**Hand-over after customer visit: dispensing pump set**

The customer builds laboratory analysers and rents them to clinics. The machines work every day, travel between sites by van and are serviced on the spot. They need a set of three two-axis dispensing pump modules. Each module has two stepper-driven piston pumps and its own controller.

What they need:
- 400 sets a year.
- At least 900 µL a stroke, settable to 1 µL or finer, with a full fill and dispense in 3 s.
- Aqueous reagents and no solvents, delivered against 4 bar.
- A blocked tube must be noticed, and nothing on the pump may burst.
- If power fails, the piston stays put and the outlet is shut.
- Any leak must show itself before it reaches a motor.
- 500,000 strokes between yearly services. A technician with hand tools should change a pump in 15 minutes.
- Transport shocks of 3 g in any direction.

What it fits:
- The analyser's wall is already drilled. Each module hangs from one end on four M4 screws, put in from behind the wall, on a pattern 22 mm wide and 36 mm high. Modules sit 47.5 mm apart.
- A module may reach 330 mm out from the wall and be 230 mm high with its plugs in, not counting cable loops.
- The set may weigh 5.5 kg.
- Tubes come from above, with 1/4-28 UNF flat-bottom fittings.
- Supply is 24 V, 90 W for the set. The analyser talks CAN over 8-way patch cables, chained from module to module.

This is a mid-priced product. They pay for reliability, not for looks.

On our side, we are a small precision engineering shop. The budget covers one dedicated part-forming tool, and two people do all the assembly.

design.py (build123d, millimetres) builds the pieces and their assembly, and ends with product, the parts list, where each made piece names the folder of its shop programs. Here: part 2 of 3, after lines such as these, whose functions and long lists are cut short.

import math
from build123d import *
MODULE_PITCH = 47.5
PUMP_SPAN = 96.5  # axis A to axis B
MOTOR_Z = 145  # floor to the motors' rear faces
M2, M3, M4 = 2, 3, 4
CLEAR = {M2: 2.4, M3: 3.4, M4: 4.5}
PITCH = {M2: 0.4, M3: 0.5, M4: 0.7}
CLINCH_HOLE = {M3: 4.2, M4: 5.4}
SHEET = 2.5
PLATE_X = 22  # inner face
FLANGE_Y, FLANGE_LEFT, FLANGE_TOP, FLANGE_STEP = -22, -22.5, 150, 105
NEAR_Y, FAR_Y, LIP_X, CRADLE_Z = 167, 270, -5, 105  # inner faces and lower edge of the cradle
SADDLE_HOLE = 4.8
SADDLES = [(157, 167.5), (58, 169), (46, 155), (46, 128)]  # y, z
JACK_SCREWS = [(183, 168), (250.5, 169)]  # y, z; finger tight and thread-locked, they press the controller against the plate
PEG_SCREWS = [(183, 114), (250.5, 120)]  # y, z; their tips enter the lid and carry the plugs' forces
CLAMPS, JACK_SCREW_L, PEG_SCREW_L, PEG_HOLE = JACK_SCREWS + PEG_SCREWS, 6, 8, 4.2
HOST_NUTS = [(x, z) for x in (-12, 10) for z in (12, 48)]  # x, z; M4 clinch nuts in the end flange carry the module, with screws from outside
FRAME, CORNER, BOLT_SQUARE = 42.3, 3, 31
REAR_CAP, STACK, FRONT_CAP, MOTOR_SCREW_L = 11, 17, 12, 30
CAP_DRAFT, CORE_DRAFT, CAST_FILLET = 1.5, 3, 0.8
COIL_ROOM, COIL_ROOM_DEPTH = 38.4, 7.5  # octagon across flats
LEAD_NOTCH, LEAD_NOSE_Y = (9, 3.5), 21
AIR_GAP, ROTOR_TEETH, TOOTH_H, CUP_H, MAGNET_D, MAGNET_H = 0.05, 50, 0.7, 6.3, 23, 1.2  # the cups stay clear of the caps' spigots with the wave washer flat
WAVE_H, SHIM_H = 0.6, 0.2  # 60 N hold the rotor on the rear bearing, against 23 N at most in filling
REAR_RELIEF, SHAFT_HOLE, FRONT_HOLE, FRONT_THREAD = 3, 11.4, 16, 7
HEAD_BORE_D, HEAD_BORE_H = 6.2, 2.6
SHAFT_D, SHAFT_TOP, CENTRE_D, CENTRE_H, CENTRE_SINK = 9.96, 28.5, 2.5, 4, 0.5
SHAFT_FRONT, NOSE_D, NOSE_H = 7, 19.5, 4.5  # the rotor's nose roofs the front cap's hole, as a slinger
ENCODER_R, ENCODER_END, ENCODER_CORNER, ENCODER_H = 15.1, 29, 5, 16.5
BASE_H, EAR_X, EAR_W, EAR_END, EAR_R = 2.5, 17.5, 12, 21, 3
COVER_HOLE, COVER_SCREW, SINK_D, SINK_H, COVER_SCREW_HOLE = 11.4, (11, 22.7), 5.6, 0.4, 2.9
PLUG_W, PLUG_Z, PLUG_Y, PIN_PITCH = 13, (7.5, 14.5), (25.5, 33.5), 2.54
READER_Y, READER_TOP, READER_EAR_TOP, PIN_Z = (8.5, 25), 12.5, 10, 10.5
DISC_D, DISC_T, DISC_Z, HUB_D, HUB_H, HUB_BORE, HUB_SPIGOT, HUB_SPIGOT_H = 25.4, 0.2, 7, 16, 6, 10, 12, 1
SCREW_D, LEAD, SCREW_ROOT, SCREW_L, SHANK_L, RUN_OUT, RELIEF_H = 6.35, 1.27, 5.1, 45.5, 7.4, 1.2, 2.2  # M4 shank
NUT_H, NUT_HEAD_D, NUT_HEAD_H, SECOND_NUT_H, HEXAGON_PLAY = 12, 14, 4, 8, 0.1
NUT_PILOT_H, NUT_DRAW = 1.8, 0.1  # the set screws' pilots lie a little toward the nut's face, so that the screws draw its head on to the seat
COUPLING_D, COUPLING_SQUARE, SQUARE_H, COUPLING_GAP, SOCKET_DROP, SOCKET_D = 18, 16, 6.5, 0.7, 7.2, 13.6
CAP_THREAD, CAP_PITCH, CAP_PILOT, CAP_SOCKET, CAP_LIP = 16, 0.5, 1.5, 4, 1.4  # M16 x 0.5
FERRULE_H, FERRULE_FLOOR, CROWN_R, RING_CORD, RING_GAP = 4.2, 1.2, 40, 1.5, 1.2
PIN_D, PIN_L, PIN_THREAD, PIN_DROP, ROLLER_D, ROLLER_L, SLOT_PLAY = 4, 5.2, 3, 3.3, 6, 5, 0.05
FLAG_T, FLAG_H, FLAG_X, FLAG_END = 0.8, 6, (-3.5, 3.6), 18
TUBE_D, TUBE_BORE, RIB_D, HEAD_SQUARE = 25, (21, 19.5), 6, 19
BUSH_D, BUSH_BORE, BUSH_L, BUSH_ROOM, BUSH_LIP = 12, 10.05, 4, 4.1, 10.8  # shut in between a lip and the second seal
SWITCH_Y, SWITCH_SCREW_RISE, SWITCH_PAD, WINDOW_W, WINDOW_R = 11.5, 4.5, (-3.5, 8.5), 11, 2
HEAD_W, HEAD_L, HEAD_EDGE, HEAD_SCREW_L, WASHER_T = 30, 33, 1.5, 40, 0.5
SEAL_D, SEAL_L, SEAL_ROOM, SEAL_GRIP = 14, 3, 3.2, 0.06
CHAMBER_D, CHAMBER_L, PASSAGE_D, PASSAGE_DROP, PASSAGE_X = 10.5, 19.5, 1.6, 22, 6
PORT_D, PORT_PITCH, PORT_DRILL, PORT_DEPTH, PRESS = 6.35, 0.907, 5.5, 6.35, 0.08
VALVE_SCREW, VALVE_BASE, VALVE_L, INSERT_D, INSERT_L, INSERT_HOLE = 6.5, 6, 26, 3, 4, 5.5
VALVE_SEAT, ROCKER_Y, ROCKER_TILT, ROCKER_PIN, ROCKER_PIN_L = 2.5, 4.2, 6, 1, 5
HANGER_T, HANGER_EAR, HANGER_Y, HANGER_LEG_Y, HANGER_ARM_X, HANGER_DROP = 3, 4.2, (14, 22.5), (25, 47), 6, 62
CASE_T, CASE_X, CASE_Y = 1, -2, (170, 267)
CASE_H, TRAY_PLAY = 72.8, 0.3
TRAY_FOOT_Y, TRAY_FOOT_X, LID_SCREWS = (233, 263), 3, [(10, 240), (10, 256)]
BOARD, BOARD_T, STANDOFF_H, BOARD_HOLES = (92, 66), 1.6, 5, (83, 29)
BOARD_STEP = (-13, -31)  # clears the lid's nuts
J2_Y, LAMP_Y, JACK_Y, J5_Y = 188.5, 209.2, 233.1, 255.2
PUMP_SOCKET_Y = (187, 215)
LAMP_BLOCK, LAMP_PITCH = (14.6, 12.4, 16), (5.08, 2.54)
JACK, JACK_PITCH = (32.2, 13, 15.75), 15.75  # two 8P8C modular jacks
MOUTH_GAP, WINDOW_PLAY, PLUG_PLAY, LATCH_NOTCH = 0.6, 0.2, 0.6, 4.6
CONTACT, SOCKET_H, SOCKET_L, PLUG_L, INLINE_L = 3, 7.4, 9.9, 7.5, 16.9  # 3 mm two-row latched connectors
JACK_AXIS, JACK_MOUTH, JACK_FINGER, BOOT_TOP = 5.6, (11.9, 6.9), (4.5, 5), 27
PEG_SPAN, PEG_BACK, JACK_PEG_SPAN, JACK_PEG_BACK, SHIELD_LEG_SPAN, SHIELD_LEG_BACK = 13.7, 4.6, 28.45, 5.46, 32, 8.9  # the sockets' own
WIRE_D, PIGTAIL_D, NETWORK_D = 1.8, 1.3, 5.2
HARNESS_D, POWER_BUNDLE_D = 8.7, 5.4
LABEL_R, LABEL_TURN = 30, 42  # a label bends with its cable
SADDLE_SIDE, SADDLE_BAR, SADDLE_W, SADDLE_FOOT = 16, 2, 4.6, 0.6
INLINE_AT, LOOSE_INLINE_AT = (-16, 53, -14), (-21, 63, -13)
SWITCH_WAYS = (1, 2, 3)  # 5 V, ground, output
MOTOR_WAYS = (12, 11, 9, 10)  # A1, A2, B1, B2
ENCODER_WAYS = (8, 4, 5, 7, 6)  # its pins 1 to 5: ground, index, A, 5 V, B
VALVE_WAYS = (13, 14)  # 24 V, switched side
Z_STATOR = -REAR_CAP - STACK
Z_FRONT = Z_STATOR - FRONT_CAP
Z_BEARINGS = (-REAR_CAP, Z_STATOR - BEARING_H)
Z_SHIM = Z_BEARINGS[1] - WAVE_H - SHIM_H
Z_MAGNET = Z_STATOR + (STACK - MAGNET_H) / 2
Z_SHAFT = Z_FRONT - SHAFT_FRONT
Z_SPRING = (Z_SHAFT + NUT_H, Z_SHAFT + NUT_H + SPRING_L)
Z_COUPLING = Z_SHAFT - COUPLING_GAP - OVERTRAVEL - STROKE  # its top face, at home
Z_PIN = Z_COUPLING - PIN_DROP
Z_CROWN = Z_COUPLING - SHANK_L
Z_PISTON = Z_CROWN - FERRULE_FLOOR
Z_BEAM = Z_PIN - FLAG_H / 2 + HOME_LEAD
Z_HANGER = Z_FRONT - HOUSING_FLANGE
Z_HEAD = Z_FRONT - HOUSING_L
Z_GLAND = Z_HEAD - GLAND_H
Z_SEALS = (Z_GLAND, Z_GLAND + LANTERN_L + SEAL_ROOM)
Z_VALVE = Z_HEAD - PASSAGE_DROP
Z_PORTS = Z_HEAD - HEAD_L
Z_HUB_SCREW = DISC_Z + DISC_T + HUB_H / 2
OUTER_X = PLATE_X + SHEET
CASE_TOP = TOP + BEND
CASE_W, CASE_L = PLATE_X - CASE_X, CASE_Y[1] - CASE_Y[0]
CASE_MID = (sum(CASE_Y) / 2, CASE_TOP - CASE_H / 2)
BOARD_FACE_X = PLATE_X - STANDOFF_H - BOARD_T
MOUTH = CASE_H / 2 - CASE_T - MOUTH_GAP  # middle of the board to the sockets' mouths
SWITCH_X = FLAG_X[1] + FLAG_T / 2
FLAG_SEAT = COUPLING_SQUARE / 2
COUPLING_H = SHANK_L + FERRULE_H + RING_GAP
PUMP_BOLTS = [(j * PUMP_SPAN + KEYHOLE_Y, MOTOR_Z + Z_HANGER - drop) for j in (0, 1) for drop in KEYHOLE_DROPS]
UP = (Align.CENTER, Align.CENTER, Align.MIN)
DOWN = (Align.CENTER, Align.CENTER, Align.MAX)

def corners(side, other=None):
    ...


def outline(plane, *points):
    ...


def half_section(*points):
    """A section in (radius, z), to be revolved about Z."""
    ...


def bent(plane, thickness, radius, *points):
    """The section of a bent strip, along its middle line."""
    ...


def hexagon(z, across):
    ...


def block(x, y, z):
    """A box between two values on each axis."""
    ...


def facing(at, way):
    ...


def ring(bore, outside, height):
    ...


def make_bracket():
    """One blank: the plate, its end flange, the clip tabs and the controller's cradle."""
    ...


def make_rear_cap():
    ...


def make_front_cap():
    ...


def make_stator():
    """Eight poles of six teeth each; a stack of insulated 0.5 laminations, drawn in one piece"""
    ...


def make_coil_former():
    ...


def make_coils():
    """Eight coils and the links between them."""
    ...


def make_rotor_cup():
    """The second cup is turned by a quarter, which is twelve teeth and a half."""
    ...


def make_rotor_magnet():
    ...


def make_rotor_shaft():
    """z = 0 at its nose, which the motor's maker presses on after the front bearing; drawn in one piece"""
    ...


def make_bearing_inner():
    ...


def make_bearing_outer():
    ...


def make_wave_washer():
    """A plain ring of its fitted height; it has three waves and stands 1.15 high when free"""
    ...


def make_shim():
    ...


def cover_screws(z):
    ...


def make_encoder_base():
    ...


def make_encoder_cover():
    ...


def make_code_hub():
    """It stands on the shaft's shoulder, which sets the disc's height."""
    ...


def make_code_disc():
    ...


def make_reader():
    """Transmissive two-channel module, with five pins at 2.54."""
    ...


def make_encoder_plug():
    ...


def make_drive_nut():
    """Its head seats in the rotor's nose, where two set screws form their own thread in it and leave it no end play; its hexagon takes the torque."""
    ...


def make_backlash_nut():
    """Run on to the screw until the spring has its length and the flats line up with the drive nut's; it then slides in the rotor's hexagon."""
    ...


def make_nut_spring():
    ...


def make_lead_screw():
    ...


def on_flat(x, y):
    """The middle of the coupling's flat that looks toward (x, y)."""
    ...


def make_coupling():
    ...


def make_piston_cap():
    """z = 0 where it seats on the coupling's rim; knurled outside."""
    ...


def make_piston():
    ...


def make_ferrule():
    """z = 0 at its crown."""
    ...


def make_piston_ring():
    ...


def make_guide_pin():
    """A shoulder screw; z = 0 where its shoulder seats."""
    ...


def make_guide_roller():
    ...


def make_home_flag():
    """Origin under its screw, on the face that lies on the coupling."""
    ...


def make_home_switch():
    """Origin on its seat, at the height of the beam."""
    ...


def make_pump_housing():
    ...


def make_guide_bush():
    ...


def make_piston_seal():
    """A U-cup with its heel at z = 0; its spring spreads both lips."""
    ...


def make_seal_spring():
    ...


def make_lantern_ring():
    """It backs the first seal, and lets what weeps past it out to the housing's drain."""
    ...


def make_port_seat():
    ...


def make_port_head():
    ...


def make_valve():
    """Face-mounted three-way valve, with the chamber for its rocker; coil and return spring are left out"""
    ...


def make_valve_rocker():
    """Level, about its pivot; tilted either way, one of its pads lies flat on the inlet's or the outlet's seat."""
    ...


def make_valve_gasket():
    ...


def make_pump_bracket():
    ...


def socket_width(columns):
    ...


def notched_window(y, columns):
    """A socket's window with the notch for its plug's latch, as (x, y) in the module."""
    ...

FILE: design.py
def lid_windows():
    """The windows in the lid's top and in its underside."""
    right, left = BOARD_FACE_X + PLUG_PLAY, BOARD_FACE_X - JACK[1] - WINDOW_PLAY
    low, step, high = LAMP_Y - LAMP_BLOCK[0] / 2, JACK_Y - JACK[0] / 2, JACK_Y + JACK[0] / 2
    lamps = [(right, low), (right, high), (left, high), (left, step), (left + 0.8, step), (left + 0.8, low)]
    return [notched_window(J2_Y, 7), lamps, notched_window(J5_Y, 1)], [notched_window(y, 7) for y in PUMP_SOCKET_Y]


def in_case(points):
    """Module (x, y) as the case's own, whose origin is the middle of the face that lies on the plate."""
    return [(x - PLATE_X, y - CASE_MID[0]) for x, y in points]


def make_case_tray():
    """Its ends stand between the lid's flanges, and pass the plugs' forces on to them."""
    t, end, side, low = CASE_T, CASE_L / 2 - CASE_T / 2, CASE_T - CASE_W, CASE_T - CASE_H / 2
    foot = [y - CASE_MID[0] for y in TRAY_FOOT_Y]
    with BuildPart() as tray:
        extrude(bent(Plane.XY, t, t, (side, -end), (-t / 2, -end), (-t / 2, end), (side, end)), -low - TRAY_PLAY, both=True)
        chamfer(tray.edges().filter_by(Axis.Y).group_by(Axis.X)[0], t)
        add(block((-t, 0), (foot[0] - t, foot[1] + t), (low, low + 3 * t)), mode=Mode.SUBTRACT)
        extrude(bent(Plane.XZ.offset(-foot[0]), t, t, (-t / 2, low + 3 * t), (-t / 2, low + t / 2), (TRAY_FOOT_X - PLATE_X, low + t / 2)), foot[1] - foot[0], dir=(0, 1, 0))
        with BuildSketch(Plane.YZ):
            with Locations(*corners(*BOARD_HOLES)):
                Circle(CLINCH_HOLE[M3] / 2)
        extrude(amount=-t, mode=Mode.SUBTRACT)
        with BuildSketch(Plane.XY.offset(low)):
            with Locations(*in_case(LID_SCREWS)):
                Circle(CLINCH_HOLE[M3] / 2)
        extrude(amount=t, mode=Mode.SUBTRACT)
    return tray.part


def make_case_lid():
    t, high, side = CASE_T, CASE_H / 2 - CASE_T / 2, CASE_T / 2 - CASE_W
    with BuildPart() as lid:
        extrude(bent(Plane.XZ, t, t, (-MOUTH_GAP, high), (side, high), (side, -high), (-MOUTH_GAP, -high)), CASE_L / 2, both=True)
        for z, windows in zip((high, -high), lid_windows()):
            for window in windows:
                extrude(outline(Plane.XY.offset(z), *in_case(window)), t, both=True, mode=Mode.SUBTRACT)
        with BuildSketch(Plane.XY.offset(-high)):
            with Locations(*in_case(LID_SCREWS)):
                Circle(CLEAR[M3] / 2)
        extrude(amount=t, both=True, mode=Mode.SUBTRACT)
        with BuildSketch(Plane.YZ.offset(side)):
            with Locations(*[(y - CASE_MID[0], z - CASE_MID[1]) for y, z in PEG_SCREWS]):
                Circle(PEG_HOLE / 2)
        extrude(amount=t, both=True, mode=Mode.SUBTRACT)
    return lid.part


def make_controller_board():
    with BuildPart() as board:
        with BuildSketch() as sketch:
            Rectangle(*BOARD)
            with Locations(BOARD_STEP):
                Rectangle(*BOARD, align=(Align.MAX, Align.MAX), mode=Mode.SUBTRACT)
            fillet(sketch.vertices().sort_by_distance(BOARD_STEP)[0], 1)
            with Locations(*corners(*BOARD_HOLES)):
                Circle(1.6, mode=Mode.SUBTRACT)
            # holes for the sockets' pegs
            headers = [(J2_Y, 1), *[(y, -1) for y in PUMP_SOCKET_Y]]
            with Locations((CASE_MID[0] - J5_Y, MOUTH - PEG_BACK), *[(CASE_MID[0] - y + k * PEG_SPAN / 2, side * (MOUTH - PEG_BACK)) for y, side in headers for k in (-1, 1)]):
                Circle(1.5, mode=Mode.SUBTRACT)
            with Locations(*[(CASE_MID[0] - JACK_Y + k * JACK_PEG_SPAN / 2, MOUTH - JACK_PEG_BACK) for k in (-1, 1)]):
                Circle(3.25 / 2, mode=Mode.SUBTRACT)
            with Locations(*[(CASE_MID[0] - JACK_Y + k * SHIELD_LEG_SPAN / 2, MOUTH - SHIELD_LEG_BACK) for k in (-1, 1)]):
                Circle(0.8, mode=Mode.SUBTRACT)
        extrude(amount=BOARD_T)
    return board.part


def cavities(columns):
    return [((k - (columns - 1) / 2) * CONTACT, SOCKET_H / 2 + row * CONTACT / 2) for k in range(columns) for row in (-1, 1)]


def cavity(way, columns=7):
    """Micro-Fit numbering: first the row on the seat, then the row on the latch's side, each from +x."""
    row, column = divmod(way - 1, columns)
    return cavities(columns)[2 * (columns - 1 - column) + row]


def make_socket(columns=7, length=SOCKET_L):
    """Mouth at z = 0, seat on y = 0, and the ramp for the latch on top."""
    half = socket_width(columns) / 2
    with BuildPart() as socket:
        add(block((-half, half), (0, SOCKET_H), (-length, 0)))
        extrude(outline(Plane.YZ, (SOCKET_H, -0.5), (SOCKET_H + 1, -3), (SOCKET_H, -3)), 0.8, both=True)
        with Locations(*cavities(columns)):
            Box(2.55, 2.55, 6.6, align=DOWN, mode=Mode.SUBTRACT)
    return socket.part


def make_plug(columns=7):
    half = socket_width(columns) / 2 - 1.4
    arm = SOCKET_H + 1.2
    with BuildPart() as plug:
        add(block((-half, half), (0.2, SOCKET_H - 0.2), (0, PLUG_L)))
        with Locations(*cavities(columns)):
            Box(2.45, 2.45, 6.4, align=DOWN)
        extrude(outline(Plane.YZ, (SOCKET_H - 0.2, PLUG_L), (arm + 0.9, PLUG_L), (arm + 0.9, -5), (arm, -5), (SOCKET_H + 0.4, -3.6), (SOCKET_H + 0.4, -3.05), (arm, -3.05),
                        (arm, PLUG_L - 2), (SOCKET_H - 0.2, PLUG_L - 2)), 1.6, both=True)
    return plug.part


def lamp_faces():
    with BuildSketch(Plane.XY.offset(-1.6)) as faces:
        with Locations((0, LAMP_BLOCK[1] / 2 + 0.6)):
            with GridLocations(*LAMP_PITCH, 3, 4):
                SlotOverall(3.8, 2.1)
    return faces.sketch


def lamp_plate():
    w, h, length = LAMP_BLOCK
    return block((0.2 - w / 2, w / 2 - 0.2), (1.8, h - 0.6), (-2.4, -1.6))


def make_lamp_block():
    """The holder of twelve right-angle light pipes, with a recess for the lamps on the board."""
    w, h, length = LAMP_BLOCK
    with BuildPart() as lamps:
        add(block((-w / 2, w / 2), (0, h), (-length, -1.6)))
        add(block((0.6 - w / 2, w / 2 - 0.6), (0, 2), (0.8 - length, -3)), mode=Mode.SUBTRACT)
        add(lamp_plate(), mode=Mode.SUBTRACT)
    return lamps.part


def make_light_pipes():
    with BuildPart() as pipes:
        add(lamp_plate())
        extrude(lamp_faces(), 1.6)
        fillet(pipes.edges().group_by(Axis.Z)[-1], 0.9)
    return pipes.part


def jack_mouths(latch=4.2):
    with BuildSketch() as mouths:
        with Locations((-JACK_PITCH / 2, JACK_AXIS), (JACK_PITCH / 2, JACK_AXIS)):
            Rectangle(*JACK_MOUTH)
            with Locations((0, 4.2)):
                Rectangle(latch, 3.4)
    return mouths.sketch


def jack_fingers():
    """The shield's fingers, folded in at both sides of each mouth."""
    with BuildSketch() as fingers:
        with Locations((-JACK_PITCH / 2, JACK_AXIS), (JACK_PITCH / 2, JACK_AXIS)):
            with GridLocations(JACK_MOUTH[0] + 0.3, 0, 2, 1):
                Rectangle(0.3, JACK_FINGER[0])
    return fingers.sketch


def jack_lamps():
    with BuildSketch() as lamps:
        with Locations((-JACK_PITCH / 2, JACK_AXIS + 5.4), (JACK_PITCH / 2, JACK_AXIS + 5.4)):
            with Locations((-5, 0), (5, 0)):
                Rectangle(3.6, 2.4)
    return lamps.sketch


def make_jack():
    w, h, length = JACK
    with BuildPart() as jack:
        add(block((0.3 - w / 2, w / 2 - 0.3), (0, h - 0.3), (0.3 - length, -0.3)))
        extrude(jack_mouths(), -12.5, mode=Mode.SUBTRACT)
        extrude(jack_fingers(), -JACK_FINGER[1], mode=Mode.SUBTRACT)
        for x in (-JACK_PITCH / 2, JACK_PITCH / 2):
            add(block((x - 3.2, x + 3.2), (JACK_AXIS, JACK_AXIS + 5.9), (-12.5, -2)), mode=Mode.SUBTRACT)
        extrude(jack_lamps(), -1.2, mode=Mode.SUBTRACT)
        add(block((1 - w / 2, w / 2 - 1), (h - 1.1, h - 0.3), (-1.2, -0.3)), mode=Mode.SUBTRACT)
    return jack.part


def make_jack_shield():
    w, h, length = JACK
    with BuildPart() as shield:
        add(block((-w / 2, w / 2), (0, h), (-length, 0)))
        add(block((0.3 - w / 2, w / 2 - 0.3), (0, h - 0.3), (0.3 - length, -0.3)), mode=Mode.SUBTRACT)
        extrude(jack_mouths(5.8), -1, mode=Mode.SUBTRACT)
        extrude(jack_lamps(), -1, mode=Mode.SUBTRACT)
        extrude(jack_fingers(), -JACK_FINGER[1])
    return shield.part


def make_jack_lamps():
    w, h, length = JACK
    with BuildPart() as lamps:
        extrude(jack_lamps(), -1.2)
        add(block((1 - w / 2, w / 2 - 1), (h - 1.1, h - 0.3), (-1.2, -0.3)))
    return lamps.part


def make_network_plug():
    """8P8C plug; z = 0 at the jack's mouth."""
    with BuildPart() as plug:
        add(block((-5.85, 5.85), (-3.3, 3.3), (-12.4, 7)))
        extrude(outline(Plane.YZ, (3.3, -12.4), (4.2, -12.4), (5.7, -2.1), (4.9, -2.1), (3.3, -10.5)), 2.7, both=True)
        extrude(outline(Plane.YZ, (4.9, -2.1), (5.7, -2.1), (5.7, 5), (4.9, 5)), 1.6, both=True)
    return plug.part


def make_boot():
    with BuildPart() as boot:
        with BuildSketch(Plane.XY.offset(7)):
            RectangleRounded(13, 9.4, 2)
        extrude(amount=10)
        with Locations((0, 0, 17)):
            Cone(4.5, 3.7, BOOT_TOP - 17, align=UP)
        for z in (19, 21.5, 24):
            with Locations((0, 0, z)):
                add(ring(6.6, 10, 1), mode=Mode.SUBTRACT)
    return boot.part


def make_saddle():
    """Origin on the plate's inner face; the arrowhead snaps through along +x."""
    middle, stem, tip = -SADDLE_FOOT - SADDLE_SIDE / 2, SADDLE_HOLE / 2 - 0.1, SHEET + 6
    with BuildPart() as saddle:
        with BuildSketch():
            with Locations((middle, 0)):
                RectangleRounded(SADDLE_SIDE, SADDLE_SIDE, 0.8)
                RectangleRounded(SADDLE_SIDE - 2 * SADDLE_BAR, SADDLE_SIDE - 2 * SADDLE_BAR, 0.8, mode=Mode.SUBTRACT)
            with Locations((-SADDLE_FOOT / 2, 0)):
                Rectangle(SADDLE_FOOT, 10)
            with Locations((middle - SADDLE_SIDE / 2, 0)):  # the gate, where the wires are pushed in
                Rectangle(3 * SADDLE_BAR, 0.6, mode=Mode.SUBTRACT)
        extrude(amount=SADDLE_W / 2, both=True)
        revolve(outline(Plane.XY, (0, 0), (0, stem), (SHEET + 0.3, stem), (SHEET + 0.3, stem + 0.6), (tip, 1.4), (tip, 0)), Axis.X)
        add(block((0.4, tip - 1.2), (-1, 1), (-4, 4)), mode=Mode.SUBTRACT)
    return saddle.part


def make_cable_tie(bundle=HARNESS_D):
    r = bundle / 2
    with BuildPart() as tie:
        add(ring(bundle, bundle + 1.8, 2.5))
        add(block((r + 0.35, r + 4.55), (-2, 2), (-0.9, 3.4)))
        add(block((r + 1.75, r + 3.15), (-2, 2), (0, 2.5)), mode=Mode.SUBTRACT)
    return tie.part


def make_cable_label():
    with BuildPart() as label:
        with BuildSketch():
            Circle(NETWORK_D / 2 + 0.7)
            Circle(NETWORK_D / 2 + 0.3, mode=Mode.SUBTRACT)
        revolve(axis=Axis((-LABEL_R, 0, 0), (0, -1, 0)), revolution_arc=LABEL_TURN)
    return label.part


def make_flag_label():
    with BuildPart() as label:
        Cylinder(1.3, 7)
        add(block((0, 15), (-0.2, 0.2), (-3.5, 3.5)))
        Cylinder(PIGTAIL_D / 2 + 0.15, 7, mode=Mode.SUBTRACT)
    return label.part


def cross_recess(z, size):
    with BuildPart() as recess:
        for turn in (0, 90):
            extrude(outline(Plane.XZ.rotated((0, 0, turn)), (-size / 2, z), (size / 2, z), (size / 6, z - size / 2), (-size / 6, z - size / 2)), size / 9, both=True)
    return recess.part


def make_pan_screw(d, length):
    head, height = {M2: (4, 1.6), M3: (5.6, 2.4)}[d]
    with BuildPart() as screw:
        revolve(half_section((0, -length), (0.38 * d, -length), (d / 2, 0.12 * d - length), (d / 2, 0), (head / 2, 0), (head / 2, 0.45 * height), (0.42 * head, 0.8 * height),
                             (0.29 * head, height), (0, height)), Axis.Z)
        add(cross_recess(height, 0.55 * head), mode=Mode.SUBTRACT)
    return screw.part


def make_cover_screw():
    with BuildPart() as screw:
        revolve(half_section((0, -14), (0.9, -14), (1.25, -13.4), (1.25, -1.25), (2.5, 0), (0, 0)), Axis.Z)
        add(cross_recess(0, 2.9), mode=Mode.SUBTRACT)
    return screw.part


def hex_socket(z, across, depth):
    with BuildPart() as socket:
        extrude(hexagon(z, across), -depth)
    return socket.part


def make_cap_screw(length):
    with BuildPart() as screw:
        revolve(half_section((0, -length), (1.15, -length), (1.5, 0.36 - length), (1.5, 0), (2.75, 0), (2.75, 2.7), (2.5, 3), (0, 3)), Axis.Z)
        add(hex_socket(3, 2.5, 1.65), mode=Mode.SUBTRACT)
    return screw.part


def make_button_screw():
    with BuildPart() as screw:
        revolve(half_section((0, -8), (1.55, -8), (2, -7.52), (2, 0), (3.8, 0), (3.8, 0.33), (3.45, 0.88), (1.55, 2.2), (0, 2.2)), Axis.Z)
        add(hex_socket(2.2, 2.5, 1.3), mode=Mode.SUBTRACT)
    return screw.part


def make_set_screw(d, length):
    with BuildPart() as screw:
        revolve(half_section((0, -length), (0.38 * d, -length), (d / 2, 0.12 * d - length), (d / 2, 0), (0, 0)), Axis.Z)
        add(hex_socket(0, d / 2, 1.17), mode=Mode.SUBTRACT)
    return screw.part


def make_clinch_nut(d):
    body, height = {M3: (6.3, 1.5), M4: (7.9, 2)}[d]
    with BuildPart() as nut:
        revolve(half_section((d / 2, -0.9), (CLINCH_HOLE[d] / 2, -0.9), (CLINCH_HOLE[d] / 2, 0), (body / 2, 0), (body / 2, height), (d / 2, height)), Axis.Z)
    return nut.part


def make_washer():
    return ring(3.2, 7, WASHER_T)


def make_insert():
    with BuildPart() as insert:
        Cylinder(INSERT_D / 2, INSERT_L, align=DOWN)
        Hole(M2 / 2, INSERT_L)
    return insert.part


def make_standoff():
    return ring(M3, CLINCH_HOLE[M3], STANDOFF_H)


# Places
X, Y, Z = Vector(1, 0, 0), Vector(0, 1, 0), Vector(0, 0, 1)
MODULES = [Pos(i * MODULE_PITCH, 0, 0) for i in (-1, 0, 1)]
PUMPS = [module * Pos(0, j * PUMP_SPAN, MOTOR_Z) for module in MODULES for j in (0, 1)]
AXES = [f"{side}{i}" for i in (1, 2, 3) for side in "AB"]
CASE_AT = Pos(PLATE_X, *CASE_MID)
BOARD_AT = Plane((PLATE_X - STANDOFF_H, *CASE_MID), -Y, -X).location
BOARD_POSTS = [(CASE_MID[0] + y, CASE_MID[1] + z) for y, z in corners(*BOARD_HOLES)]
CASE_FLOOR = CASE_TOP - CASE_H


def on_top(y):
    return Plane((BOARD_FACE_X, y, CASE_MID[1] + MOUTH), Y, Z).location


def underneath(y):
    return Plane((BOARD_FACE_X, y, CASE_MID[1] - MOUTH), -Y, -Z).location


def along(station, side):
    """A place on a cable, with its z along the cable and its x toward side."""
    way = Vector(station[1]).normalized()
    return Plane(station[0], Vector(side) - way * way.dot(Vector(side)), way).location


def labelled(station):
    """A cable's stations at both ends of its label."""
    end = Plane(along(station, Z) * Pos(-LABEL_R, 0, 0) * Rot(0, -LABEL_TURN, 0) * Pos(LABEL_R, 0, 0))
    return [station, (end.origin, end.z_dir)]


PUMP_SOCKETS = [module * underneath(y) for module in MODULES for y in PUMP_SOCKET_Y]
INLINES = [PUMPS[0] * Plane(LOOSE_INLINE_AT, X, -Z).location] + [pump * Plane(INLINE_AT, Y, -Z).location for pump in PUMPS[1:]]
POWER_SOCKETS = [module * on_top(J5_Y) for module in MODULES]
JACKS = [module * on_top(JACK_Y) * Pos(side * JACK_PITCH / 2, JACK_AXIS, 0) for module in MODULES for side in (-1, 1)]
LOOSE_PLUG = Pos(110, 201, 13.1) * Rot(0, 7, 0)
NETWORK_PLUGS = JACKS[1:] + [LOOSE_PLUG]
POWER_INLET = Plane((84, 211, -0.2), Y, X).location

# Middle lines of the harnesses in a module, as (point, heading)
SADDLE_X = PLATE_X - SADDLE_FOOT - SADDLE_SIDE / 2
RISE = [((12, 184, 82), (0, -0.35, -1)), ((13, 170, 70), -Y), ((SADDLE_X, SADDLES[0][0], 84), Z), ((SADDLE_X, *SADDLES[0]), Z)]
DROP = [((SADDLE_X, *SADDLES[3]), -Z), ((SADDLE_X, SADDLES[3][0], 120), -Z)]
CLIPPED_RUN = [((14.5, 145, 179), (0.1, -1, 0)), ((17.5, 120, 172), (0.1, -1, -0.28)), ((18, 97, 168.5), (-0.03, -1, 0)), ((15.5, 74, 169), (-0.18, -1, 0)),
               ((SADDLE_X, *SADDLES[1]), -Y), ((SADDLE_X, SADDLES[2][0], SADDLES[2][1] + 2), -Z)]
LOOSE_RUN = [((11.5, 145, 179.5), (-0.25, -1, 0.1)), ((6, 125, 181), (-0.28, -1, 0)), ((-1.5, 105, 181), (-0.35, -1, 0)), ((-7, 73, 177), (0, -1, -0.1)),
             ((-6.5, 63.5, 175), (0.05, -1, -0.25)), ((0, 48, 160), (0.6, -0.4, -1))]
ROUTE_A = RISE + CLIPPED_RUN + DROP + [((0.5, 45, 106), -X)]
ROUTE_LOOSE = RISE + LOOSE_RUN + DROP + [((-2, 52, 104), (-1, 0.4, 0))]
ROUTE_B = [((12, 212, 80), (0, -0.3, -1)), ((3, 190, 60), (-0.35, -1, 0)), ((-10, 156, 74), (-0.2, -0.7, 0.7)), ((-12.3, 142, 104), (0, -0.1, 1))]
SADDLE_PLACES = [Pos(PLATE_X, *spot) * Rot(90 if k == 1 else 0, 0, 0) for k, spot in enumerate(SADDLES)]
LOOSE_SADDLES = [MODULES[0] * along(LOOSE_RUN[k], side) * Pos(PLATE_X - SADDLE_X, 0, 0) for k, side in ((3, -X), (4, X))]
CLIPPED_SADDLES = [MODULES[0] * SADDLE_PLACES[k] for k in (0, 3)] + [module * place for module in MODULES[1:] for place in SADDLE_PLACES]
TIES = ([MODULES[0] * along(station, (1, 0, 0.6)) for station in LOOSE_RUN[:3]]
        + [MODULES[1] * along(CLIPPED_RUN[k], -X) for k in (1, 2, 3)] + [MODULES[2] * along(CLIPPED_RUN[k], X) for k in (0, 2, 3)])
LANES = [(u * (WIRE_D + 0.1), (v - (count - 1) / 2) * (WIRE_D + 0.1)) for u, count in ((-1.5, 3), (-0.5, 4), (0.5, 4), (1.5, 3)) for v in range(count)]

# Network and power cables
LINKS = [labelled(((-26, 237, 229), (1, -0.05, 0.65))), labelled(((28, 238, 236), (1, -0.25, 0.05)))]
TRAIL = [*labelled(((69, 225, 220), (1, -0.55, -0.1))), ((116, 208, 179), (0.65, -0.3, -1)), ((150, 189, 130), (0.55, -0.45, -1)),
         ((166, 176, 88), (0.05, -0.15, -1)), ((149, 173, 58), (-1, 0.2, -0.4)), ((126, 187, 54), (-0.7, 0.7, -0.1))]
POWER_RUN = [((114, 261, 160), (0.55, -0.05, -1)), ((129, 256, 112), (0.33, -0.17, -1)), ((151, 233, 36), (0, -0.4, -1)), ((131, 215, 5), (-1, -0.25, -0.15)), ((108, 211, 3.7), -X)]
POWER_ARCHES = [[((-14, 256, 200), (1, 0, 0.2)), ((40, 262, 214), (1, 0, 0))], [((32, 256, 203), (1, 0, 0.3)), ((70, 260, 202), (1, 0, -0.45))], [((78, 257, 195), (1, 0.1, -0.3))]]
LABELS = [along(run[0], Z) for run in (*LINKS, TRAIL)]
POWER_TIE = along(POWER_RUN[1], (1, -1, 0)) * Pos(0, 0, -1)


def cable(d, finish, stations):
    return {"d": d, "finish": finish, "through": [["frame", [round(v, 2) for v in Vector(point)], [round(v, 3) for v in Vector(way)]] for point, way in stations]}


def leaving(place, u, v, z):
    """A point on a connector's back, and the way its wire leaves."""
    point = (place * Pos(u, v, z)).position
    return point, (point - place.position).dot(Plane(place).z_dir) / abs(z) * Plane(place).z_dir


def entering(place, u, v, z):
    point, way = leaving(place, u, v, z)
    return point, -way


def lanes(stations, offsets, origin=Vector(), side=X, twist=0):
    """The lines of wires that run side by side along the stations, and turn about them by twist from end to end."""
    lines, last = [[] for _ in offsets], None
    for point, way in stations:
        way = Vector(way).normalized()
        side = side - (last + way) * (side.dot(way) / (1 + last.dot(way))) if last else (side - way * side.dot(way)).normalized()
        for line, (u, v) in zip(lines, offsets):
            line.append((origin + Vector(point) + side * u + way.cross(side) * v, way))
        side, last = side.rotate(Axis((0, 0, 0), way), twist / max(len(stations) - 1, 1)), way
    return lines


def harness(module, route, twist, socket, inline):
    """Fourteen black wires from the controller to a pump's in-line connector, each between ways of the same number."""
    lines = sorted(lanes(route, LANES, module.position, twist=twist), key=lambda line: line[0][0].Y)
    spots = sorted(cavities(7), key=lambda spot: -spot[0])
    return [cable(WIRE_D, "black plastic", [leaving(socket, u, v, PLUG_L), *line, entering(inline, u, v, PLUG_L)]) for line, (u, v) in zip(lines, spots)]


def pigtail_lines(pump, inline):
    """The leads from an in-line connector to home switch, motor, encoder and valve; those of the front pumps are mostly black."""
    switch_back, valve_back = SWITCH_Y + 10.5, HEAD_W / 2 + VALVE_L
    tails = [(colour, [((k * 1.5 - 2, 36, -4), -Z), ((k * 1.5 - 2, 36, Z_BEAM + 14), -Z), ((SWITCH_X + (k - 1) * 1.5, switch_back, Z_BEAM), -Y)])
             for k, colour in enumerate(("red", "black", "blue"))]
    tails += [(colour, [((k * 1.6 - 2.4, 40, 3), -Z), ((k * 1.6 - 2.4, LEAD_NOSE_Y, 1.5 - REAR_CAP), -Y)]) for k, colour in enumerate(("red", "white", "green", "white"))]
    tails += [(colour, [(((2 - k) * PIN_PITCH, PLUG_Y[1], PIN_Z), -Y)]) for k, colour in enumerate(("brown", "purple", "blue", "orange", "yellow"))]
    tails += [("white", [((k * 2 - 2, 60, 0), -Z), ((k * 2 - 2, 58, Z_VALVE + 18), -Z), ((k * 2 - 1, valve_back, Z_VALVE), -Y)]) for k in (0, 1)]
    lines, front = [], pump.position.Y < PUMP_SPAN / 2
    for k, (number, (colour, tail)) in enumerate(zip(SWITCH_WAYS + MOTOR_WAYS + ENCODER_WAYS + VALVE_WAYS, tails)):
        start, tail = leaving(inline, *cavity(number), -INLINE_L), [(pump.position + Vector(point), way) for point, way in tail]
        over = tail[0][0] - start[0] + (Y * 9 if len(tail) == 1 else Vector())
        flat = Vector(over.X, over.Y, 0)
        apex = start[0] + flat / 2 + Z * (flat.length / 2 + (3 if front else 11) + max(over.Z, 0) / 3)
        lines.append(("black" if front and 0 < k < 12 else colour, [start, (apex, flat.normalized())] + tail))
    return lines


def network():
    ends = [(JACKS[1], LINKS[0], JACKS[2]), (JACKS[3], LINKS[1], JACKS[4]), (JACKS[5], TRAIL, LOOSE_PLUG)]
    return [cable(NETWORK_D, "black rubber", [leaving(a, 0, 0, BOOT_TOP), *way, entering(b, 0, 0, BOOT_TOP)]) for a, way, b in ends]


def power():
    lines = lanes(POWER_RUN, [(u * 1.7, v * 0.85) for u in (-1, 0, 1) for v in (-1, 1)], side=Y)
    wires = []
    for k, (line, (u, v)) in enumerate(zip(lines, cavities(3)[::-1])):
        arch = lanes(POWER_ARCHES[k // 2], [(0, k % 2 * 1.8 - 0.9)], side=Y)[0]
        wires.append(cable(1.6, "black plastic", [leaving(POWER_SOCKETS[k // 2], *cavities(1)[k % 2], PLUG_L), *arch, *line, entering(POWER_INLET, u, v, PLUG_L)]))
    return wires


FLAGS = [along(pigtail_lines(PUMPS[k], INLINES[k])[wire][1][1], side) for k in (2, 4) for wire, side in ((0, (-0.7, -0.3, 0.6)), (7, (0.6, 0.5, -0.6)))]
FLAGS += [along(pigtail_lines(PUMPS[4], INLINES[4])[4][1][1], (0.5, 0.4, -0.8))]

if __name__ == "__main__":
    bracket, rear_cap, front_cap, stator, former, coils = make_bracket(), make_rear_cap(), make_front_cap(), make_stator(), make_coil_former(), make_coils()

    cup, magnet, shaft, inner, outer = make_rotor_cup(), make_rotor_magnet(), make_rotor_shaft(), make_bearing_inner(), make_bearing_outer()
    wave, shim, base, cover, hub, disc = make_wave_washer(), make_shim(), make_encoder_base(), make_encoder_cover(), make_code_hub(), make_code_disc()
    reader, encoder_plug, drive_nut, second_nut, spring = make_reader(), make_encoder_plug(), make_drive_nut(), make_backlash_nut(), make_nut_spring()
    lead_screw, coupling, piston, pin, flag, switch = make_lead_screw(), make_coupling(), make_piston(), make_guide_pin(), make_home_flag(), make_home_switch()
    ferrule, piston_ring, piston_cap, roller, lantern = make_ferrule(), make_piston_ring(), make_piston_cap(), make_guide_roller(), make_lantern_ring()
    housing, bush, seal, seal_spring, head, seat = make_pump_housing(), make_guide_bush(), make_piston_seal(), make_seal_spring(), make_port_head(), make_port_seat()
    valve, gasket, hanger, tray, lid, board = make_valve(), make_valve_gasket(), make_pump_bracket(), make_case_tray(), make_case_lid(), make_controller_board()
    socket, power_socket, inline, plug, power_plug, inlet = make_socket(), make_socket(1), make_socket(7, INLINE_L), make_plug(), make_plug(1), make_plug(3)
    lamps, jack, shield, jack_lamp, network_plug, boot = make_lamp_block(), make_jack(), make_jack_shield(), make_jack_lamps(), make_network_plug(), make_boot()
    saddle, tie, label, flag_label, standoff = make_saddle(), make_cable_tie(), make_cable_label(), make_flag_label(), make_standoff()
    pan = {(d, length): make_pan_screw(d, length) for d, length in ((M2, 4), (M2, 6), (M2, 10), (M3, 4), (M3, 5), (M3, JACK_SCREW_L), (M3, PEG_SCREW_L), (M3, MOTOR_SCREW_L))}
    cap = {length: make_cap_screw(length) for length in (8, 12, HEAD_SCREW_L)}
    grub = {length: make_set_screw(M2, length) for length in (3, 4, 6)}
    cover_screw, button, insert, pipes, power_tie = make_cover_screw(), make_button_screw(), make_insert(), make_light_pipes(), make_cable_tie(POWER_BUNDLE_D)
    nut_m3, nut_m4, rocker, washer = make_clinch_nut(M3), make_clinch_nut(M4), make_valve_rocker(), make_washer()

    def level(z):
        return [pump * Pos(0, 0, z) for pump in PUMPS]

    def in_pumps(*places):
        return [pump * place for pump in PUMPS for place in places]

    def in_modules(*places):
        return [module * place for module in MODULES for place in places]

    hub_z, switch_z = DISC_Z + DISC_T, Z_BEAM + SWITCH_SCREW_RISE
    flange_bolts = [facing((x, y, Z_HANGER - (HANGER_T if y > 0 else 0)), -Z) for x, y in corners(BOLT_SQUARE)]
    head_bolts = [facing((x, y, Z_PORTS), -Z) for x, y in corners(HEAD_SQUARE)]
    valve_bolts = [facing((0, HEAD_W / 2, Z_VALVE + side * VALVE_SCREW), Y) for side in (-1, 1)]
    guides = [Pos(0, 0, Z_COUPLING) * on_flat(side, 0) for side in (-1, 1)]
    assembly = Compound(children=[
        *[at * bracket for at in MODULES],  # Bracket
        *[at * nut_m4 for at in in_modules(*[facing((OUTER_X, y, z), X) for y, z in PUMP_BOLTS])],  # Pump nut
        *[at * button for at in in_modules(*[facing((PLATE_X - HANGER_T, y, z), -X) for y, z in PUMP_BOLTS])],  # Pump screw
        *[at * nut_m3 for at in in_modules(*[facing((LIP_X, y, z), X) for y, z in CLAMPS])],  # Cradle nut
        *[at * pan[M3, JACK_SCREW_L] for at in in_modules(*[facing((CASE_X - JACK_SCREW_L, y, z), -X) for y, z in JACK_SCREWS])],  # Cradle screw
        *[at * pan[M3, PEG_SCREW_L] for at in in_modules(*[facing((LIP_X - SHEET, y, z), -X) for y, z in PEG_SCREWS])],  # Peg screw
        *[at * nut_m4 for at in in_modules(*[facing((x, FLANGE_Y, z), Y) for x, z in HOST_NUTS])],  # Host nut
        *[at * rear_cap for at in PUMPS],  # Rear cap
        *[at * front_cap for at in level(Z_FRONT)],  # Front cap
        *[at * stator for at in level(Z_STATOR)],  # Stator
        *[at * former for at in level(Z_STATOR)],  # Coil former
        *[at * coils for at in level(Z_STATOR)],  # Coils
        *[at * pan[M3, MOTOR_SCREW_L] for at in in_pumps(*[Pos(x, y, -HEAD_BORE_H) for x, y in corners(BOLT_SQUARE)])],  # Motor screw
        *[at * shaft for at in level(Z_SHAFT)],  # Rotor shaft
        *[at * cup for at in in_pumps(Pos(0, 0, Z_MAGNET - CUP_H), Pos(0, 0, Z_MAGNET + MAGNET_H) * Rot(0, 0, 90))],  # Rotor cup
        *[at * magnet for at in level(Z_MAGNET)],  # Rotor magnet
        *[at * inner for at in in_pumps(*[Pos(0, 0, z) for z in Z_BEARINGS])],  # Bearing inner ring
        *[at * outer for at in in_pumps(*[Pos(0, 0, z) for z in Z_BEARINGS])],  # Bearing outer ring
        *[at * wave for at in level(Z_SHIM + SHIM_H)],  # Wave washer
        *[at * shim for at in level(Z_SHIM)],  # Shim
        *[at * base for at in PUMPS],  # Encoder base
        *[at * pan[M2, 6] for at in in_pumps(Pos(-EAR_X, 0, BASE_H), Pos(EAR_X, 0, BASE_H))],  # Ear screw
        *[at * hub for at in level(hub_z)],  # Code hub
        *[at * disc for at in level(DISC_Z)],  # Code disc
        *[at * grub[3] for at in in_pumps(facing((0, -SHAFT_D / 2 - 3, Z_HUB_SCREW), -Y))],  # Hub screw
        *[at * reader for at in PUMPS],  # Encoder reader
        *[at * cover for at in level(BASE_H)],  # Encoder cover
        *[at * cover_screw for at in in_pumps(*[Pos(*spot) * Rot(0, 0, 45) for spot in cover_screws(ENCODER_H - SINK_H - 0.3)])],  # Cover screw
        *[at * encoder_plug for at in PUMPS],  # Encoder plug
        *[at * drive_nut for at in level(Z_SHAFT)],  # Drive nut
        *[at * grub[4] for at in in_pumps(*[facing((side * (NUT_HEAD_D / 2 - NUT_PILOT_H + 4), 0, Z_SHAFT + NUT_HEAD_H / 2), X * side) for side in (-1, 1)])],  # Nut screw
        *[at * spring for at in level(Z_SPRING[0])],  # Nut spring
        *[at * second_nut for at in level(Z_SPRING[1])],  # Backlash nut
        *[at * lead_screw for at in level(Z_COUPLING)],  # Lead screw
        *[at * coupling for at in level(Z_COUPLING)],  # Coupling
        *[at * grub[6] for at in in_pumps(Pos(0, 0, Z_COUPLING) * on_flat(0, -1))],  # Lock screw
        *[at * piston for at in level(Z_PISTON)],  # Piston
        *[at * ferrule for at in level(Z_CROWN)],  # Piston ferrule
        *[at * piston_ring for at in level(Z_CROWN - FERRULE_H - RING_GAP / 2)],  # Piston ring
        *[at * piston_cap for at in level(Z_COUPLING - COUPLING_H)],  # Piston cap
        *[at * pin for at in in_pumps(*guides)],  # Guide pin
        *[at * Pos(0, 0, (PIN_L - ROLLER_L) / 2) * roller for at in in_pumps(*guides)],  # Guide roller
        *[at * flag for at in in_pumps(Pos(0, FLAG_SEAT, Z_PIN))],  # Home flag
        *[at * pan[M2, 4] for at in in_pumps(facing((0, FLAG_SEAT + FLAG_T, Z_PIN), Y))],  # Flag screw
        *[at * housing for at in level(Z_FRONT)],  # Pump housing
        *[at * bush for at in level(Z_SEALS[1] + BUSH_ROOM - BUSH_L)],  # Guide bush
        *[at * hanger for at in level(Z_HANGER)],  # Pump bracket
        *[at * cap[8] for at in in_pumps(*flange_bolts[:2])],  # Housing screw
        *[at * cap[12] for at in in_pumps(*flange_bolts[2:])],  # Hanger screw
        *[at * switch for at in in_pumps(Pos(0, SWITCH_Y, Z_BEAM))],  # Home switch
        *[at * pan[M2, 6] for at in in_pumps(*[facing((side * HEAD_SQUARE / 2, SWITCH_Y + 2.5, switch_z), Y) for side in (-1, 1)])],  # Switch screw
        *[at * seal for at in in_pumps(*[Pos(0, 0, z) for z in Z_SEALS])],  # Piston seal
        *[at * seal_spring for at in in_pumps(*[Pos(0, 0, z - SEAL_L + 0.7) for z in Z_SEALS])],  # Seal spring
        *[at * lantern for at in level(Z_GLAND)],  # Lantern ring
        *[at * head for at in level(Z_HEAD)],  # Port head
        *[at * seat for at in in_pumps(*[Pos(x, 0, Z_PORTS + PORT_DEPTH) for x in (-PASSAGE_X, PASSAGE_X)])],  # Port seat
        *[at * insert for at in in_pumps(*valve_bolts)],  # Valve insert
        *[at * washer for at in in_pumps(*head_bolts)],  # Head washer
        *[at * Pos(0, 0, WASHER_T) * washer for at in in_pumps(*head_bolts)],  # Head spring washer
        *[at * Pos(0, 0, 2 * WASHER_T) * cap[HEAD_SCREW_L] for at in in_pumps(*head_bolts)],  # Head screw
        *[at * valve for at in in_pumps(Pos(0, HEAD_W / 2, Z_VALVE))],  # Valve
        *[at * rocker for at in in_pumps(Pos(0, HEAD_W / 2 + ROCKER_Y, Z_VALVE) * Rot(0, 0, -ROCKER_TILT))],  # Valve rocker
        *[at * gasket for at in in_pumps(Pos(0, HEAD_W / 2, Z_VALVE))],  # Valve gasket
        *[at * Pos(0, 0, VALVE_BASE) * pan[M2, 10] for at in in_pumps(*valve_bolts)],  # Valve screw
        *[at * tray for at in in_modules(CASE_AT)],  # Case tray
        *[at * lid for at in in_modules(CASE_AT)],  # Case lid
        *[at * standoff for at in in_modules(*[facing((PLATE_X, y, z), -X) for y, z in BOARD_POSTS])],  # Standoff
        *[at * nut_m3 for at in in_modules(*[Pos(x, y, CASE_FLOOR + 2 * CASE_T) for x, y in LID_SCREWS])],  # Lid nut
        *[at * pan[M3, 4] for at in in_modules(*[facing((x, y, CASE_FLOOR), -Z) for x, y in LID_SCREWS])],  # Lid screw
        *[at * board for at in in_modules(BOARD_AT)],  # Controller board
        *[at * pan[M3, 5] for at in in_modules(*[facing((BOARD_FACE_X, y, z), -X) for y, z in BOARD_POSTS])],  # Board screw
        *[at * socket for at in in_modules(on_top(J2_Y))],  # Service socket
        *[at * socket for at in PUMP_SOCKETS],  # Pump socket
        *[at * power_socket for at in POWER_SOCKETS],  # Power socket
        *[at * lamps for at in in_modules(on_top(LAMP_Y))],  # Lamp block
        *[at * pipes for at in in_modules(on_top(LAMP_Y))],  # Light pipes
        *[at * jack for at in in_modules(on_top(JACK_Y))],  # Network jack
        *[at * shield for at in in_modules(on_top(JACK_Y))],  # Jack shield
        *[at * jack_lamp for at in in_modules(on_top(JACK_Y))],  # Jack lamps
        *[at * plug for at in PUMP_SOCKETS],  # Harness plug
        *[at * plug for at in INLINES],  # Inline plug
        *[at * inline for at in INLINES],  # Inline socket
        *[at * power_plug for at in POWER_SOCKETS],  # Power plug
        POWER_INLET * inlet,  # Supply plug-1
        *[at * network_plug for at in NETWORK_PLUGS],  # Network plug
        *[at * boot for at in NETWORK_PLUGS],  # Plug boot
        *[at * saddle for at in CLIPPED_SADDLES + LOOSE_SADDLES],  # Wire saddle
        *[at * tie for at in TIES],  # Cable tie
        POWER_TIE * power_tie,  # Power tie-1
        *[at * label for at in LABELS],  # Cable label
        *[at * flag_label for at in FLAGS],  # Flag label
    ])

    def copies(name, n, each=1):
        """The copies of a piece that belong to pump or module n."""
        return [f"{name}-{(n - 1) * each + k}" for k in range(1, each + 1)]

    def put(names, way=None, travel=0):
        return {"put": names} if way is None else {"put": names, "from": list(way), "travel": travel}

    def on_axis(n, z, x=0, y=0):
        return list(PUMPS[n - 1].position + Vector(x, y, z))

    motor_fixed = [("Front cap", 1), ("Rear cap", 1), ("Stator", 1), ("Coil former", 1), ("Coils", 1), ("Motor screw", 4), ("Bearing outer ring", 2), ("Wave washer", 1), ("Shim", 1)]
    motor_turning = [("Rotor shaft", 1), ("Rotor cup", 2), ("Rotor magnet", 1), ("Bearing inner ring", 2)]

    def pump_order(n):
        def c(name, each=1):
            return copies(name, n, each)

        first_seal, second_seal = map(list, zip(c("Piston seal", 2), c("Seal spring", 2)))
        plunger = [put(c("Coupling")), put(c("Lead screw"), Z, 10), put(c("Lock screw"), -Y, 10), put(c("Piston") + c("Piston ferrule"), -Z, 10), put(c("Piston ring"), -Z, 40),
                   put(c("Piston cap"), -Z, 42), put(c("Drive nut"), Z, 35), put(c("Nut spring"), Z, 25), put(c("Backlash nut"), Z, 15)]
        barrel = [put(c("Pump housing")), put(c("Guide bush"), -Z, 15), put(second_seal, -Z, 10), put(c("Lantern ring"), -Z, 8)]
        liquid_end = [put(c("Port head")), put(c("Valve insert", 2), Y, 8), put(c("Port seat", 2), -Z, 12), put(first_seal, Z, 10),
                      put(c("Valve") + c("Valve rocker") + c("Valve gasket"), Y, 10), put(c("Valve screw", 2), Y, 15)]
        groups = {"plunger": plunger, "barrel": barrel, "liquid end": liquid_end}
        guides = [step for k, way in enumerate((-X, X)) for step in (put([c("Guide roller", 2)[k]], way, 10), put([c("Guide pin", 2)[k]], way, 12))]
        steps = [put([copy for piece, each in motor_fixed + motor_turning for copy in c(piece, each)]), put([f"@plunger {n}"], -Z, 40),
                 put(c("Nut screw", 2)[:1], -X, 8), put(c("Nut screw", 2)[1:], X, 8), put([f"@barrel {n}"], -Z, 70), put(c("Pump bracket"), Y, 20),
                 put(c("Housing screw", 2) + c("Hanger screw", 2), -Z, 16), *guides, put(c("Home flag"), Y, 15), put(c("Flag screw"), Y, 15), put(c("Home switch"), Y, 15),
                 put(c("Switch screw", 2), Y, 10), put([f"@liquid end {n}"], -Z, 25), put(c("Head washer", 4), -Z, 8), put(c("Head spring washer", 4), -Z, 8), put(c("Head screw", 4), -Z, 45),
                 put(c("Encoder base"), Z, 32), put(c("Ear screw", 2), Z, 10), put(c("Code hub") + c("Code disc"), Z, 25), put(c("Hub screw"), -Y, 12), put(c("Encoder reader"), Y, 25),
                 put(c("Encoder cover"), Z, 30), put(c("Cover screw", 2), Z, 18), put(c("Encoder plug"), Y, 10)]
        return [{"group": f"{name} {n}", "steps": group} for name, group in groups.items()] + [{"group": f"pump {n}", "steps": steps}]

    def module_order(m):
        def c(name, each=1):
            return copies(name, m, each)

        card = [put(c("Controller board")), put(c("Service socket") + c("Pump socket", 2) + c("Power socket"), -X, 10), put(c("Lamp block") + c("Light pipes"), -X, 10),
                put(c("Network jack") + c("Jack shield") + c("Jack lamps"), -X, 10)]
        controller = [put(c("Case tray")), put(c("Standoff", 4), X, 8), put(c("Lid nut", 2), Z, 6), put([f"@card {m}"], -X, 25), put(c("Board screw", 4), -X, 22),
                      put(c("Case lid"), -X, 28), put(c("Lid screw", 2), -Z, 8)]
        saddles = [f"Wire saddle-{k}" for k in ((1, 2), range(3, 7), range(7, 11))[m - 1]]
        steps = [put(c("Bracket")), put(c("Pump nut", 4), X, 5), put(c("Cradle nut", 4), X, 5), put(c("Host nut", 4), Y, 5), put([f"@pump {2 * m - 1}"], -X, 50), put([f"@pump {2 * m}"], -X, 50),
                 put(c("Pump screw", 4), -X, 45), put([f"@controller {m}"], -Z, 80), put(c("Cradle screw", 2) + c("Peg screw", 2), -X, 10), put(saddles, -X, 12), put(c("Harness plug", 2), -Z, 12)]
        return [*pump_order(2 * m - 1), *pump_order(2 * m), {"group": f"card {m}", "steps": card}, {"group": f"controller {m}", "steps": controller}, {"group": f"module {m}", "steps": steps}]

    def pump_joins(n):
        pairs = [("Guide bush", 1, "Pump housing", "press"), ("Port seat", 2, "Port head", "press"), ("Valve insert", 2, "Port head", "press"),
                 ("Harness plug", 1, "Pump socket", "snap"), ("Inline plug", 1, "Inline socket", "snap"),
                 ("Encoder plug", 1, "Encoder reader", "press")]  # a push-on plug, held by its five sprung contacts
        return [[name, f"{host}-{n}", how] for piece, each, host, how in pairs for name in copies(piece, n, each)]

    def module_joins(m):
        fixed = [("Pump nut", 4, "Bracket", "press"), ("Cradle nut", 4, "Bracket", "press"), ("Host nut", 4, "Bracket", "press"),
                 ("Standoff", 4, "Case tray", "press"), ("Lid nut", 2, "Case tray", "press"),
                 ("Service socket", 1, "Controller board", "solder"), ("Pump socket", 2, "Controller board", "solder"), ("Power socket", 1, "Controller board", "solder"),
                 ("Network jack", 1, "Controller board", "solder"), ("Lamp block", 1, "Controller board", "glue"), ("Light pipes", 1, "Lamp block", "press"),
                 ("Power plug", 1, "Power socket", "snap")]
        return [[name, f"{host}-{m}", how] for piece, each, host, how in fixed for name in copies(piece, m, each)]

    def made(name, material, finish, **more):
        return {name: {"folder": name.lower().replace(" ", "_"), "material": material, "finish": finish, **more}}

    def bought(name, sold_as, finish=None, material=None, grams=None, **more):
        facts = {"bought": sold_as, "finish": finish, "material": material, "grams": grams, **more}
        return {name: {key: value for key, value in facts.items() if value is not None}}

    def thread(male, d, pitch, start, end):
        return [{"male": male, "d": d, "pitch": pitch, "from": [0, 0, start], "to": [0, 0, end]}]

    def tapped(d, *runs):
        return [{"male": False, "d": d, "pitch": PITCH[d], "from": list(start), "to": list(end)} for start, end in runs]

    def both_rows(joint, a, b, seconds):
        return {"move": {f"{joint} {name}": a if name[0] == "A" else b for name in AXES}, "seconds": seconds}

    six, three = range(1, 7), range(1, 4)
    stepper = "NEMA 17 hybrid stepper motor with hollow shaft and rear extension, 40 mm long, 200 steps, 1.25 A 2.5 ohm, 0.24 N m"
    code_wheel, plunger_unit = "code wheel of an E5 kit encoder, 200 lines, 10 mm bore", "zirconia piston 10 x 36, ground and polished, with a crowned stainless ferrule"
    lip_seal, light_pipes = "spring-energised UHMW-PE lip seal 10 x 14 x 3", "right-angle light pipe array, 3 x 4"
    two_jacks, patch_plug = "shielded double 8P8C jack with lamps, RJHSE-5381-02", "8P8C plug with moulded boot"
    three_way = "three-way solenoid valve, face mount, 24 V 1.5 W, 6 bar working and 25 bar proof"
    turning = [*motor_turning, ("Code hub", 1), ("Code disc", 1), ("Hub screw", 1), ("Drive nut", 1), ("Nut screw", 2), ("Nut spring", 1)]
    sliding = [("Lead screw", 1), ("Coupling", 1), ("Lock screw", 1), ("Piston", 1), ("Piston ferrule", 1), ("Piston ring", 1), ("Piston cap", 1), ("Guide pin", 2), ("Guide roller", 2),
               ("Home flag", 1), ("Flag screw", 1)]
    inlet_port, outlet_port = (on_axis(1, Z_PORTS + PORT_DEPTH - 1, x=x) for x in (-PASSAGE_X, PASSAGE_X))
    chamber, thrust = on_axis(1, Z_HEAD - CHAMBER_L - 1), 120
    product = {
        "name": "Three two-axis dispensing pump modules",
        "yearly": 400,
        "part_of": "laboratory analyser",
        "pieces": {
            **made("Bracket", "aluminium 5052-H32", "#d9d8d2 paint"),
            **made("Pump bracket", "mild steel S235", "zinc steel"),
            **made("Case tray", "aluminium 5052-H32", "aluminium"),
            **made("Case lid", "aluminium 5052-H32", "aluminium"),
            **made("Controller board", "FR4", "green plastic"),
            **made("Drive nut", "acetal (POM)", "#6b5a48 plastic", threads=thread(False, SCREW_D, LEAD, 0, NUT_H)),  # the PTFE-filled bearing grade
            **made("Backlash nut", "acetal (POM)", "#6b5a48 plastic", threads=thread(False, SCREW_D, LEAD, 0, SECOND_NUT_H)),  # likewise
            **made("Nut spring", "stainless steel 304", "stainless steel"),
            **made("Lead screw", "stainless steel 303", "black paint", threads=thread(True, SCREW_D, LEAD, SCREW_L, 0) + thread(True, M4, PITCH[M4], -SHANK_L, -RUN_OUT)),
            **made("Coupling", "stainless steel 303", "stainless steel",
                   threads=thread(False, M4, PITCH[M4], -RELIEF_H, -SOCKET_DROP) + thread(True, CAP_THREAD, CAP_PITCH, CAP_PILOT - COUPLING_H, -SOCKET_DROP - 2 * CAP_PITCH)),
            **made("Piston cap", "aluminium 6061-T6", "aluminium", threads=thread(False, CAP_THREAD, CAP_PITCH, CAP_SOCKET, CAP_PILOT / 2)),  # thread-locked
            **made("Home flag", "stainless steel 304", "stainless steel"),
            **made("Pump housing", "aluminium A380", "black paint"),
            **made("Lantern ring", "PPSU", "#b9a583 plastic"),
            **made("Port head", "PPSU", "#b9a583 plastic"),  # annealed after its inserts are set
            **made("Port seat", "PTFE", "white plastic"),
            **bought("Rear cap", stepper, "aluminium", "aluminium A380", 28, threads=tapped(M2, *[((x, 0, 0), (x, 0, COIL_ROOM_DEPTH - REAR_CAP - CAST_FILLET)) for x in (-EAR_X, EAR_X)])),
            **bought("Front cap", stepper, "aluminium", "aluminium A380", 34, threads=tapped(M3, *[((x, y, 0), (x, y, FRONT_THREAD)) for x, y in corners(BOLT_SQUARE)])),
            **bought("Stator", stepper, "blackened steel", "electrical steel M400-50A", 104),
            **bought("Coil former", stepper, "white plastic", "PA6", 3),
            **bought("Coils", stepper, "copper", "copper", 29),
            **bought("Motor screw", stepper, "zinc steel", "steel", 1.9),
            **bought("Rotor shaft", stepper, "stainless steel", "stainless steel", 58,
                     threads=tapped(M2, *[((side * NOSE_D / 2, 0, NUT_HEAD_H / 2), (side * NUT_HEAD_D / 2, 0, NUT_HEAD_H / 2)) for side in (-1, 1)])),
            **bought("Rotor cup", stepper, "steel", "steel", 13),
            **bought("Rotor magnet", stepper, "nickel", "steel", 1.6),
            **bought("Bearing inner ring", stepper, "steel", "bearing steel 100Cr6", 2.5),
            **bought("Bearing outer ring", stepper, "steel", "bearing steel 100Cr6", 4.5),
            **bought("Wave washer", stepper, "blackened steel", "spring steel", 0.3),
            **bought("Shim", stepper, "steel", "steel", 0.2),
            **bought("Encoder base", "base of an E5 kit encoder", "#38383b plastic", "PC", 4),
            **bought("Encoder cover", "cover of an E5 kit encoder", "#47474b plastic", "PC", 5),
            **bought("Code hub", code_wheel, "aluminium", "aluminium 6061-T6", 2, threads=tapped(M2, ((0, -HUB_D / 2, HUB_H / 2), (0, -HUB_BORE / 2, HUB_H / 2)))),
            **bought("Code disc", code_wheel, "clear", "PET", 0.1),
            **bought("Encoder reader", "optical encoder module, two channels, 5 V 0.3 W", "black plastic", "PC", 3),
            **bought("Encoder plug", "five-way keyed plug, 2.54 mm", "black plastic", "PA6", 1),
            **bought("Piston", plunger_unit, "white ceramic", "ceramic", 17),
            **bought("Piston ferrule", plunger_unit, "stainless steel", "stainless steel 316", 2.2),
            **bought("Piston ring", "ORING 10x1.5", "black rubber", "rubber FKM"),
            **bought("Guide pin", "precision shoulder screw 4 x 5.2, M3", "stainless steel", "stainless steel", 1.1, threads=thread(True, M3, PITCH[M3], 0, -PIN_THREAD)),  # thread-locked
            **bought("Guide roller", "polymer plain bush 4 x 6 x 5", "#d8c88a plastic", "acetal (POM)", 0.1),
            **bought("Guide bush", "polymer plain bush 10 x 12 x 4", "#d8c88a plastic", "acetal (POM)", 0.2),
            **bought("Home switch", "slotted optical switch with logic output, 5 V 0.1 W", "black plastic", "PC", 1),
            **bought("Piston seal", lip_seal, "white plastic", "HDPE", 0.2),
            **bought("Seal spring", lip_seal, "stainless steel", "stainless steel 316", 0.1),
            **bought("Valve", three_way, "#b9a583 plastic", "PPSU", 12),
            **bought("Valve rocker", three_way, "white plastic", "PPSU", 0.1),
            **bought("Valve gasket", three_way, "black rubber", "rubber FKM", 0.1),
            **bought("Service socket", "Micro-Fit 3.0 right-angle header, 14 ways", "black plastic", "PA6", 3),
            **bought("Pump socket", "Micro-Fit 3.0 right-angle header, 14 ways", "black plastic", "PA6", 3),
            **bought("Power socket", "Micro-Fit 3.0 right-angle header, 2 ways, 5 A", "black plastic", "PA6", 0.7),
            **bought("Harness plug", "Micro-Fit 3.0 plug, 14 ways", "black plastic", "PA6", 3),
            **bought("Inline plug", "Micro-Fit 3.0 plug, 14 ways", "black plastic", "PA6", 3),
            **bought("Inline socket", "Micro-Fit 3.0 cable socket, 14 ways", "black plastic", "PA6", 4),
            **bought("Power plug", "Micro-Fit 3.0 plug, 2 ways, 5 A", "white plastic", "PA6", 0.6),
            **bought("Supply plug", "Micro-Fit 3.0 plug, 6 ways, 24 V 5 A a contact", "black plastic", "PA6", 1.5),
            **bought("Lamp block", light_pipes, "black plastic", "PC", 2),
            **bought("Light pipes", light_pipes, "#b3261c plastic", "PC", 1),
            **bought("Network jack", two_jacks, "black plastic", "PBT-GF30", 6),
            **bought("Jack shield", two_jacks, "nickel", "brass", 3),
            **bought("Jack lamps", two_jacks, "#2f7a3a plastic", "PC", 0.1),
            **bought("Network plug", patch_plug, "clear", "PC", 1.5),
            **bought("Plug boot", patch_plug, "black plastic", "PVC", 2),
            **bought("Wire saddle", "snap-in nylon wire saddle, 12 x 12, for a 4.8 mm hole", "white plastic", "PA6", 0.7),
            **bought("Cable tie", "nylon cable tie 2.5 mm", "black plastic", "PA6", 0.2),
            **bought("Power tie", "nylon cable tie 2.5 mm, short", "black plastic", "PA6", 0.2),
            **bought("Cable label", "wrap-round cable label", "white plastic", "PVC", 0.2),
            **bought("Flag label", "flag label for a wire", "white plastic", "PVC", 0.1),
            **bought("Cover screw", "countersunk cross-head thread-forming screw 2.5 x 14", "stainless steel", "stainless steel", 0.5, threads=thread(True, 2.5, -1.1, -1.25, -14)),
            **bought("Ear screw", "ISO7045 M2x6", "zinc steel"),
            **bought("Switch screw", "ISO7045 M2x6"),
            **bought("Flag screw", "ISO7045 M2x4"),  # thread-locked
            **bought("Valve screw", "ISO7045 M2x10", "stainless steel"),  # 0.08 N m; the valve bears on the inserts
            **bought("Valve insert", "INSERT M2x4"),
            **bought("Board screw", "ISO7045 M3x5"),
            **bought("Lid screw", "ISO7045 M3x4"),
            **bought("Hub screw", "ISO4026 M2x3"),  # thread-locked
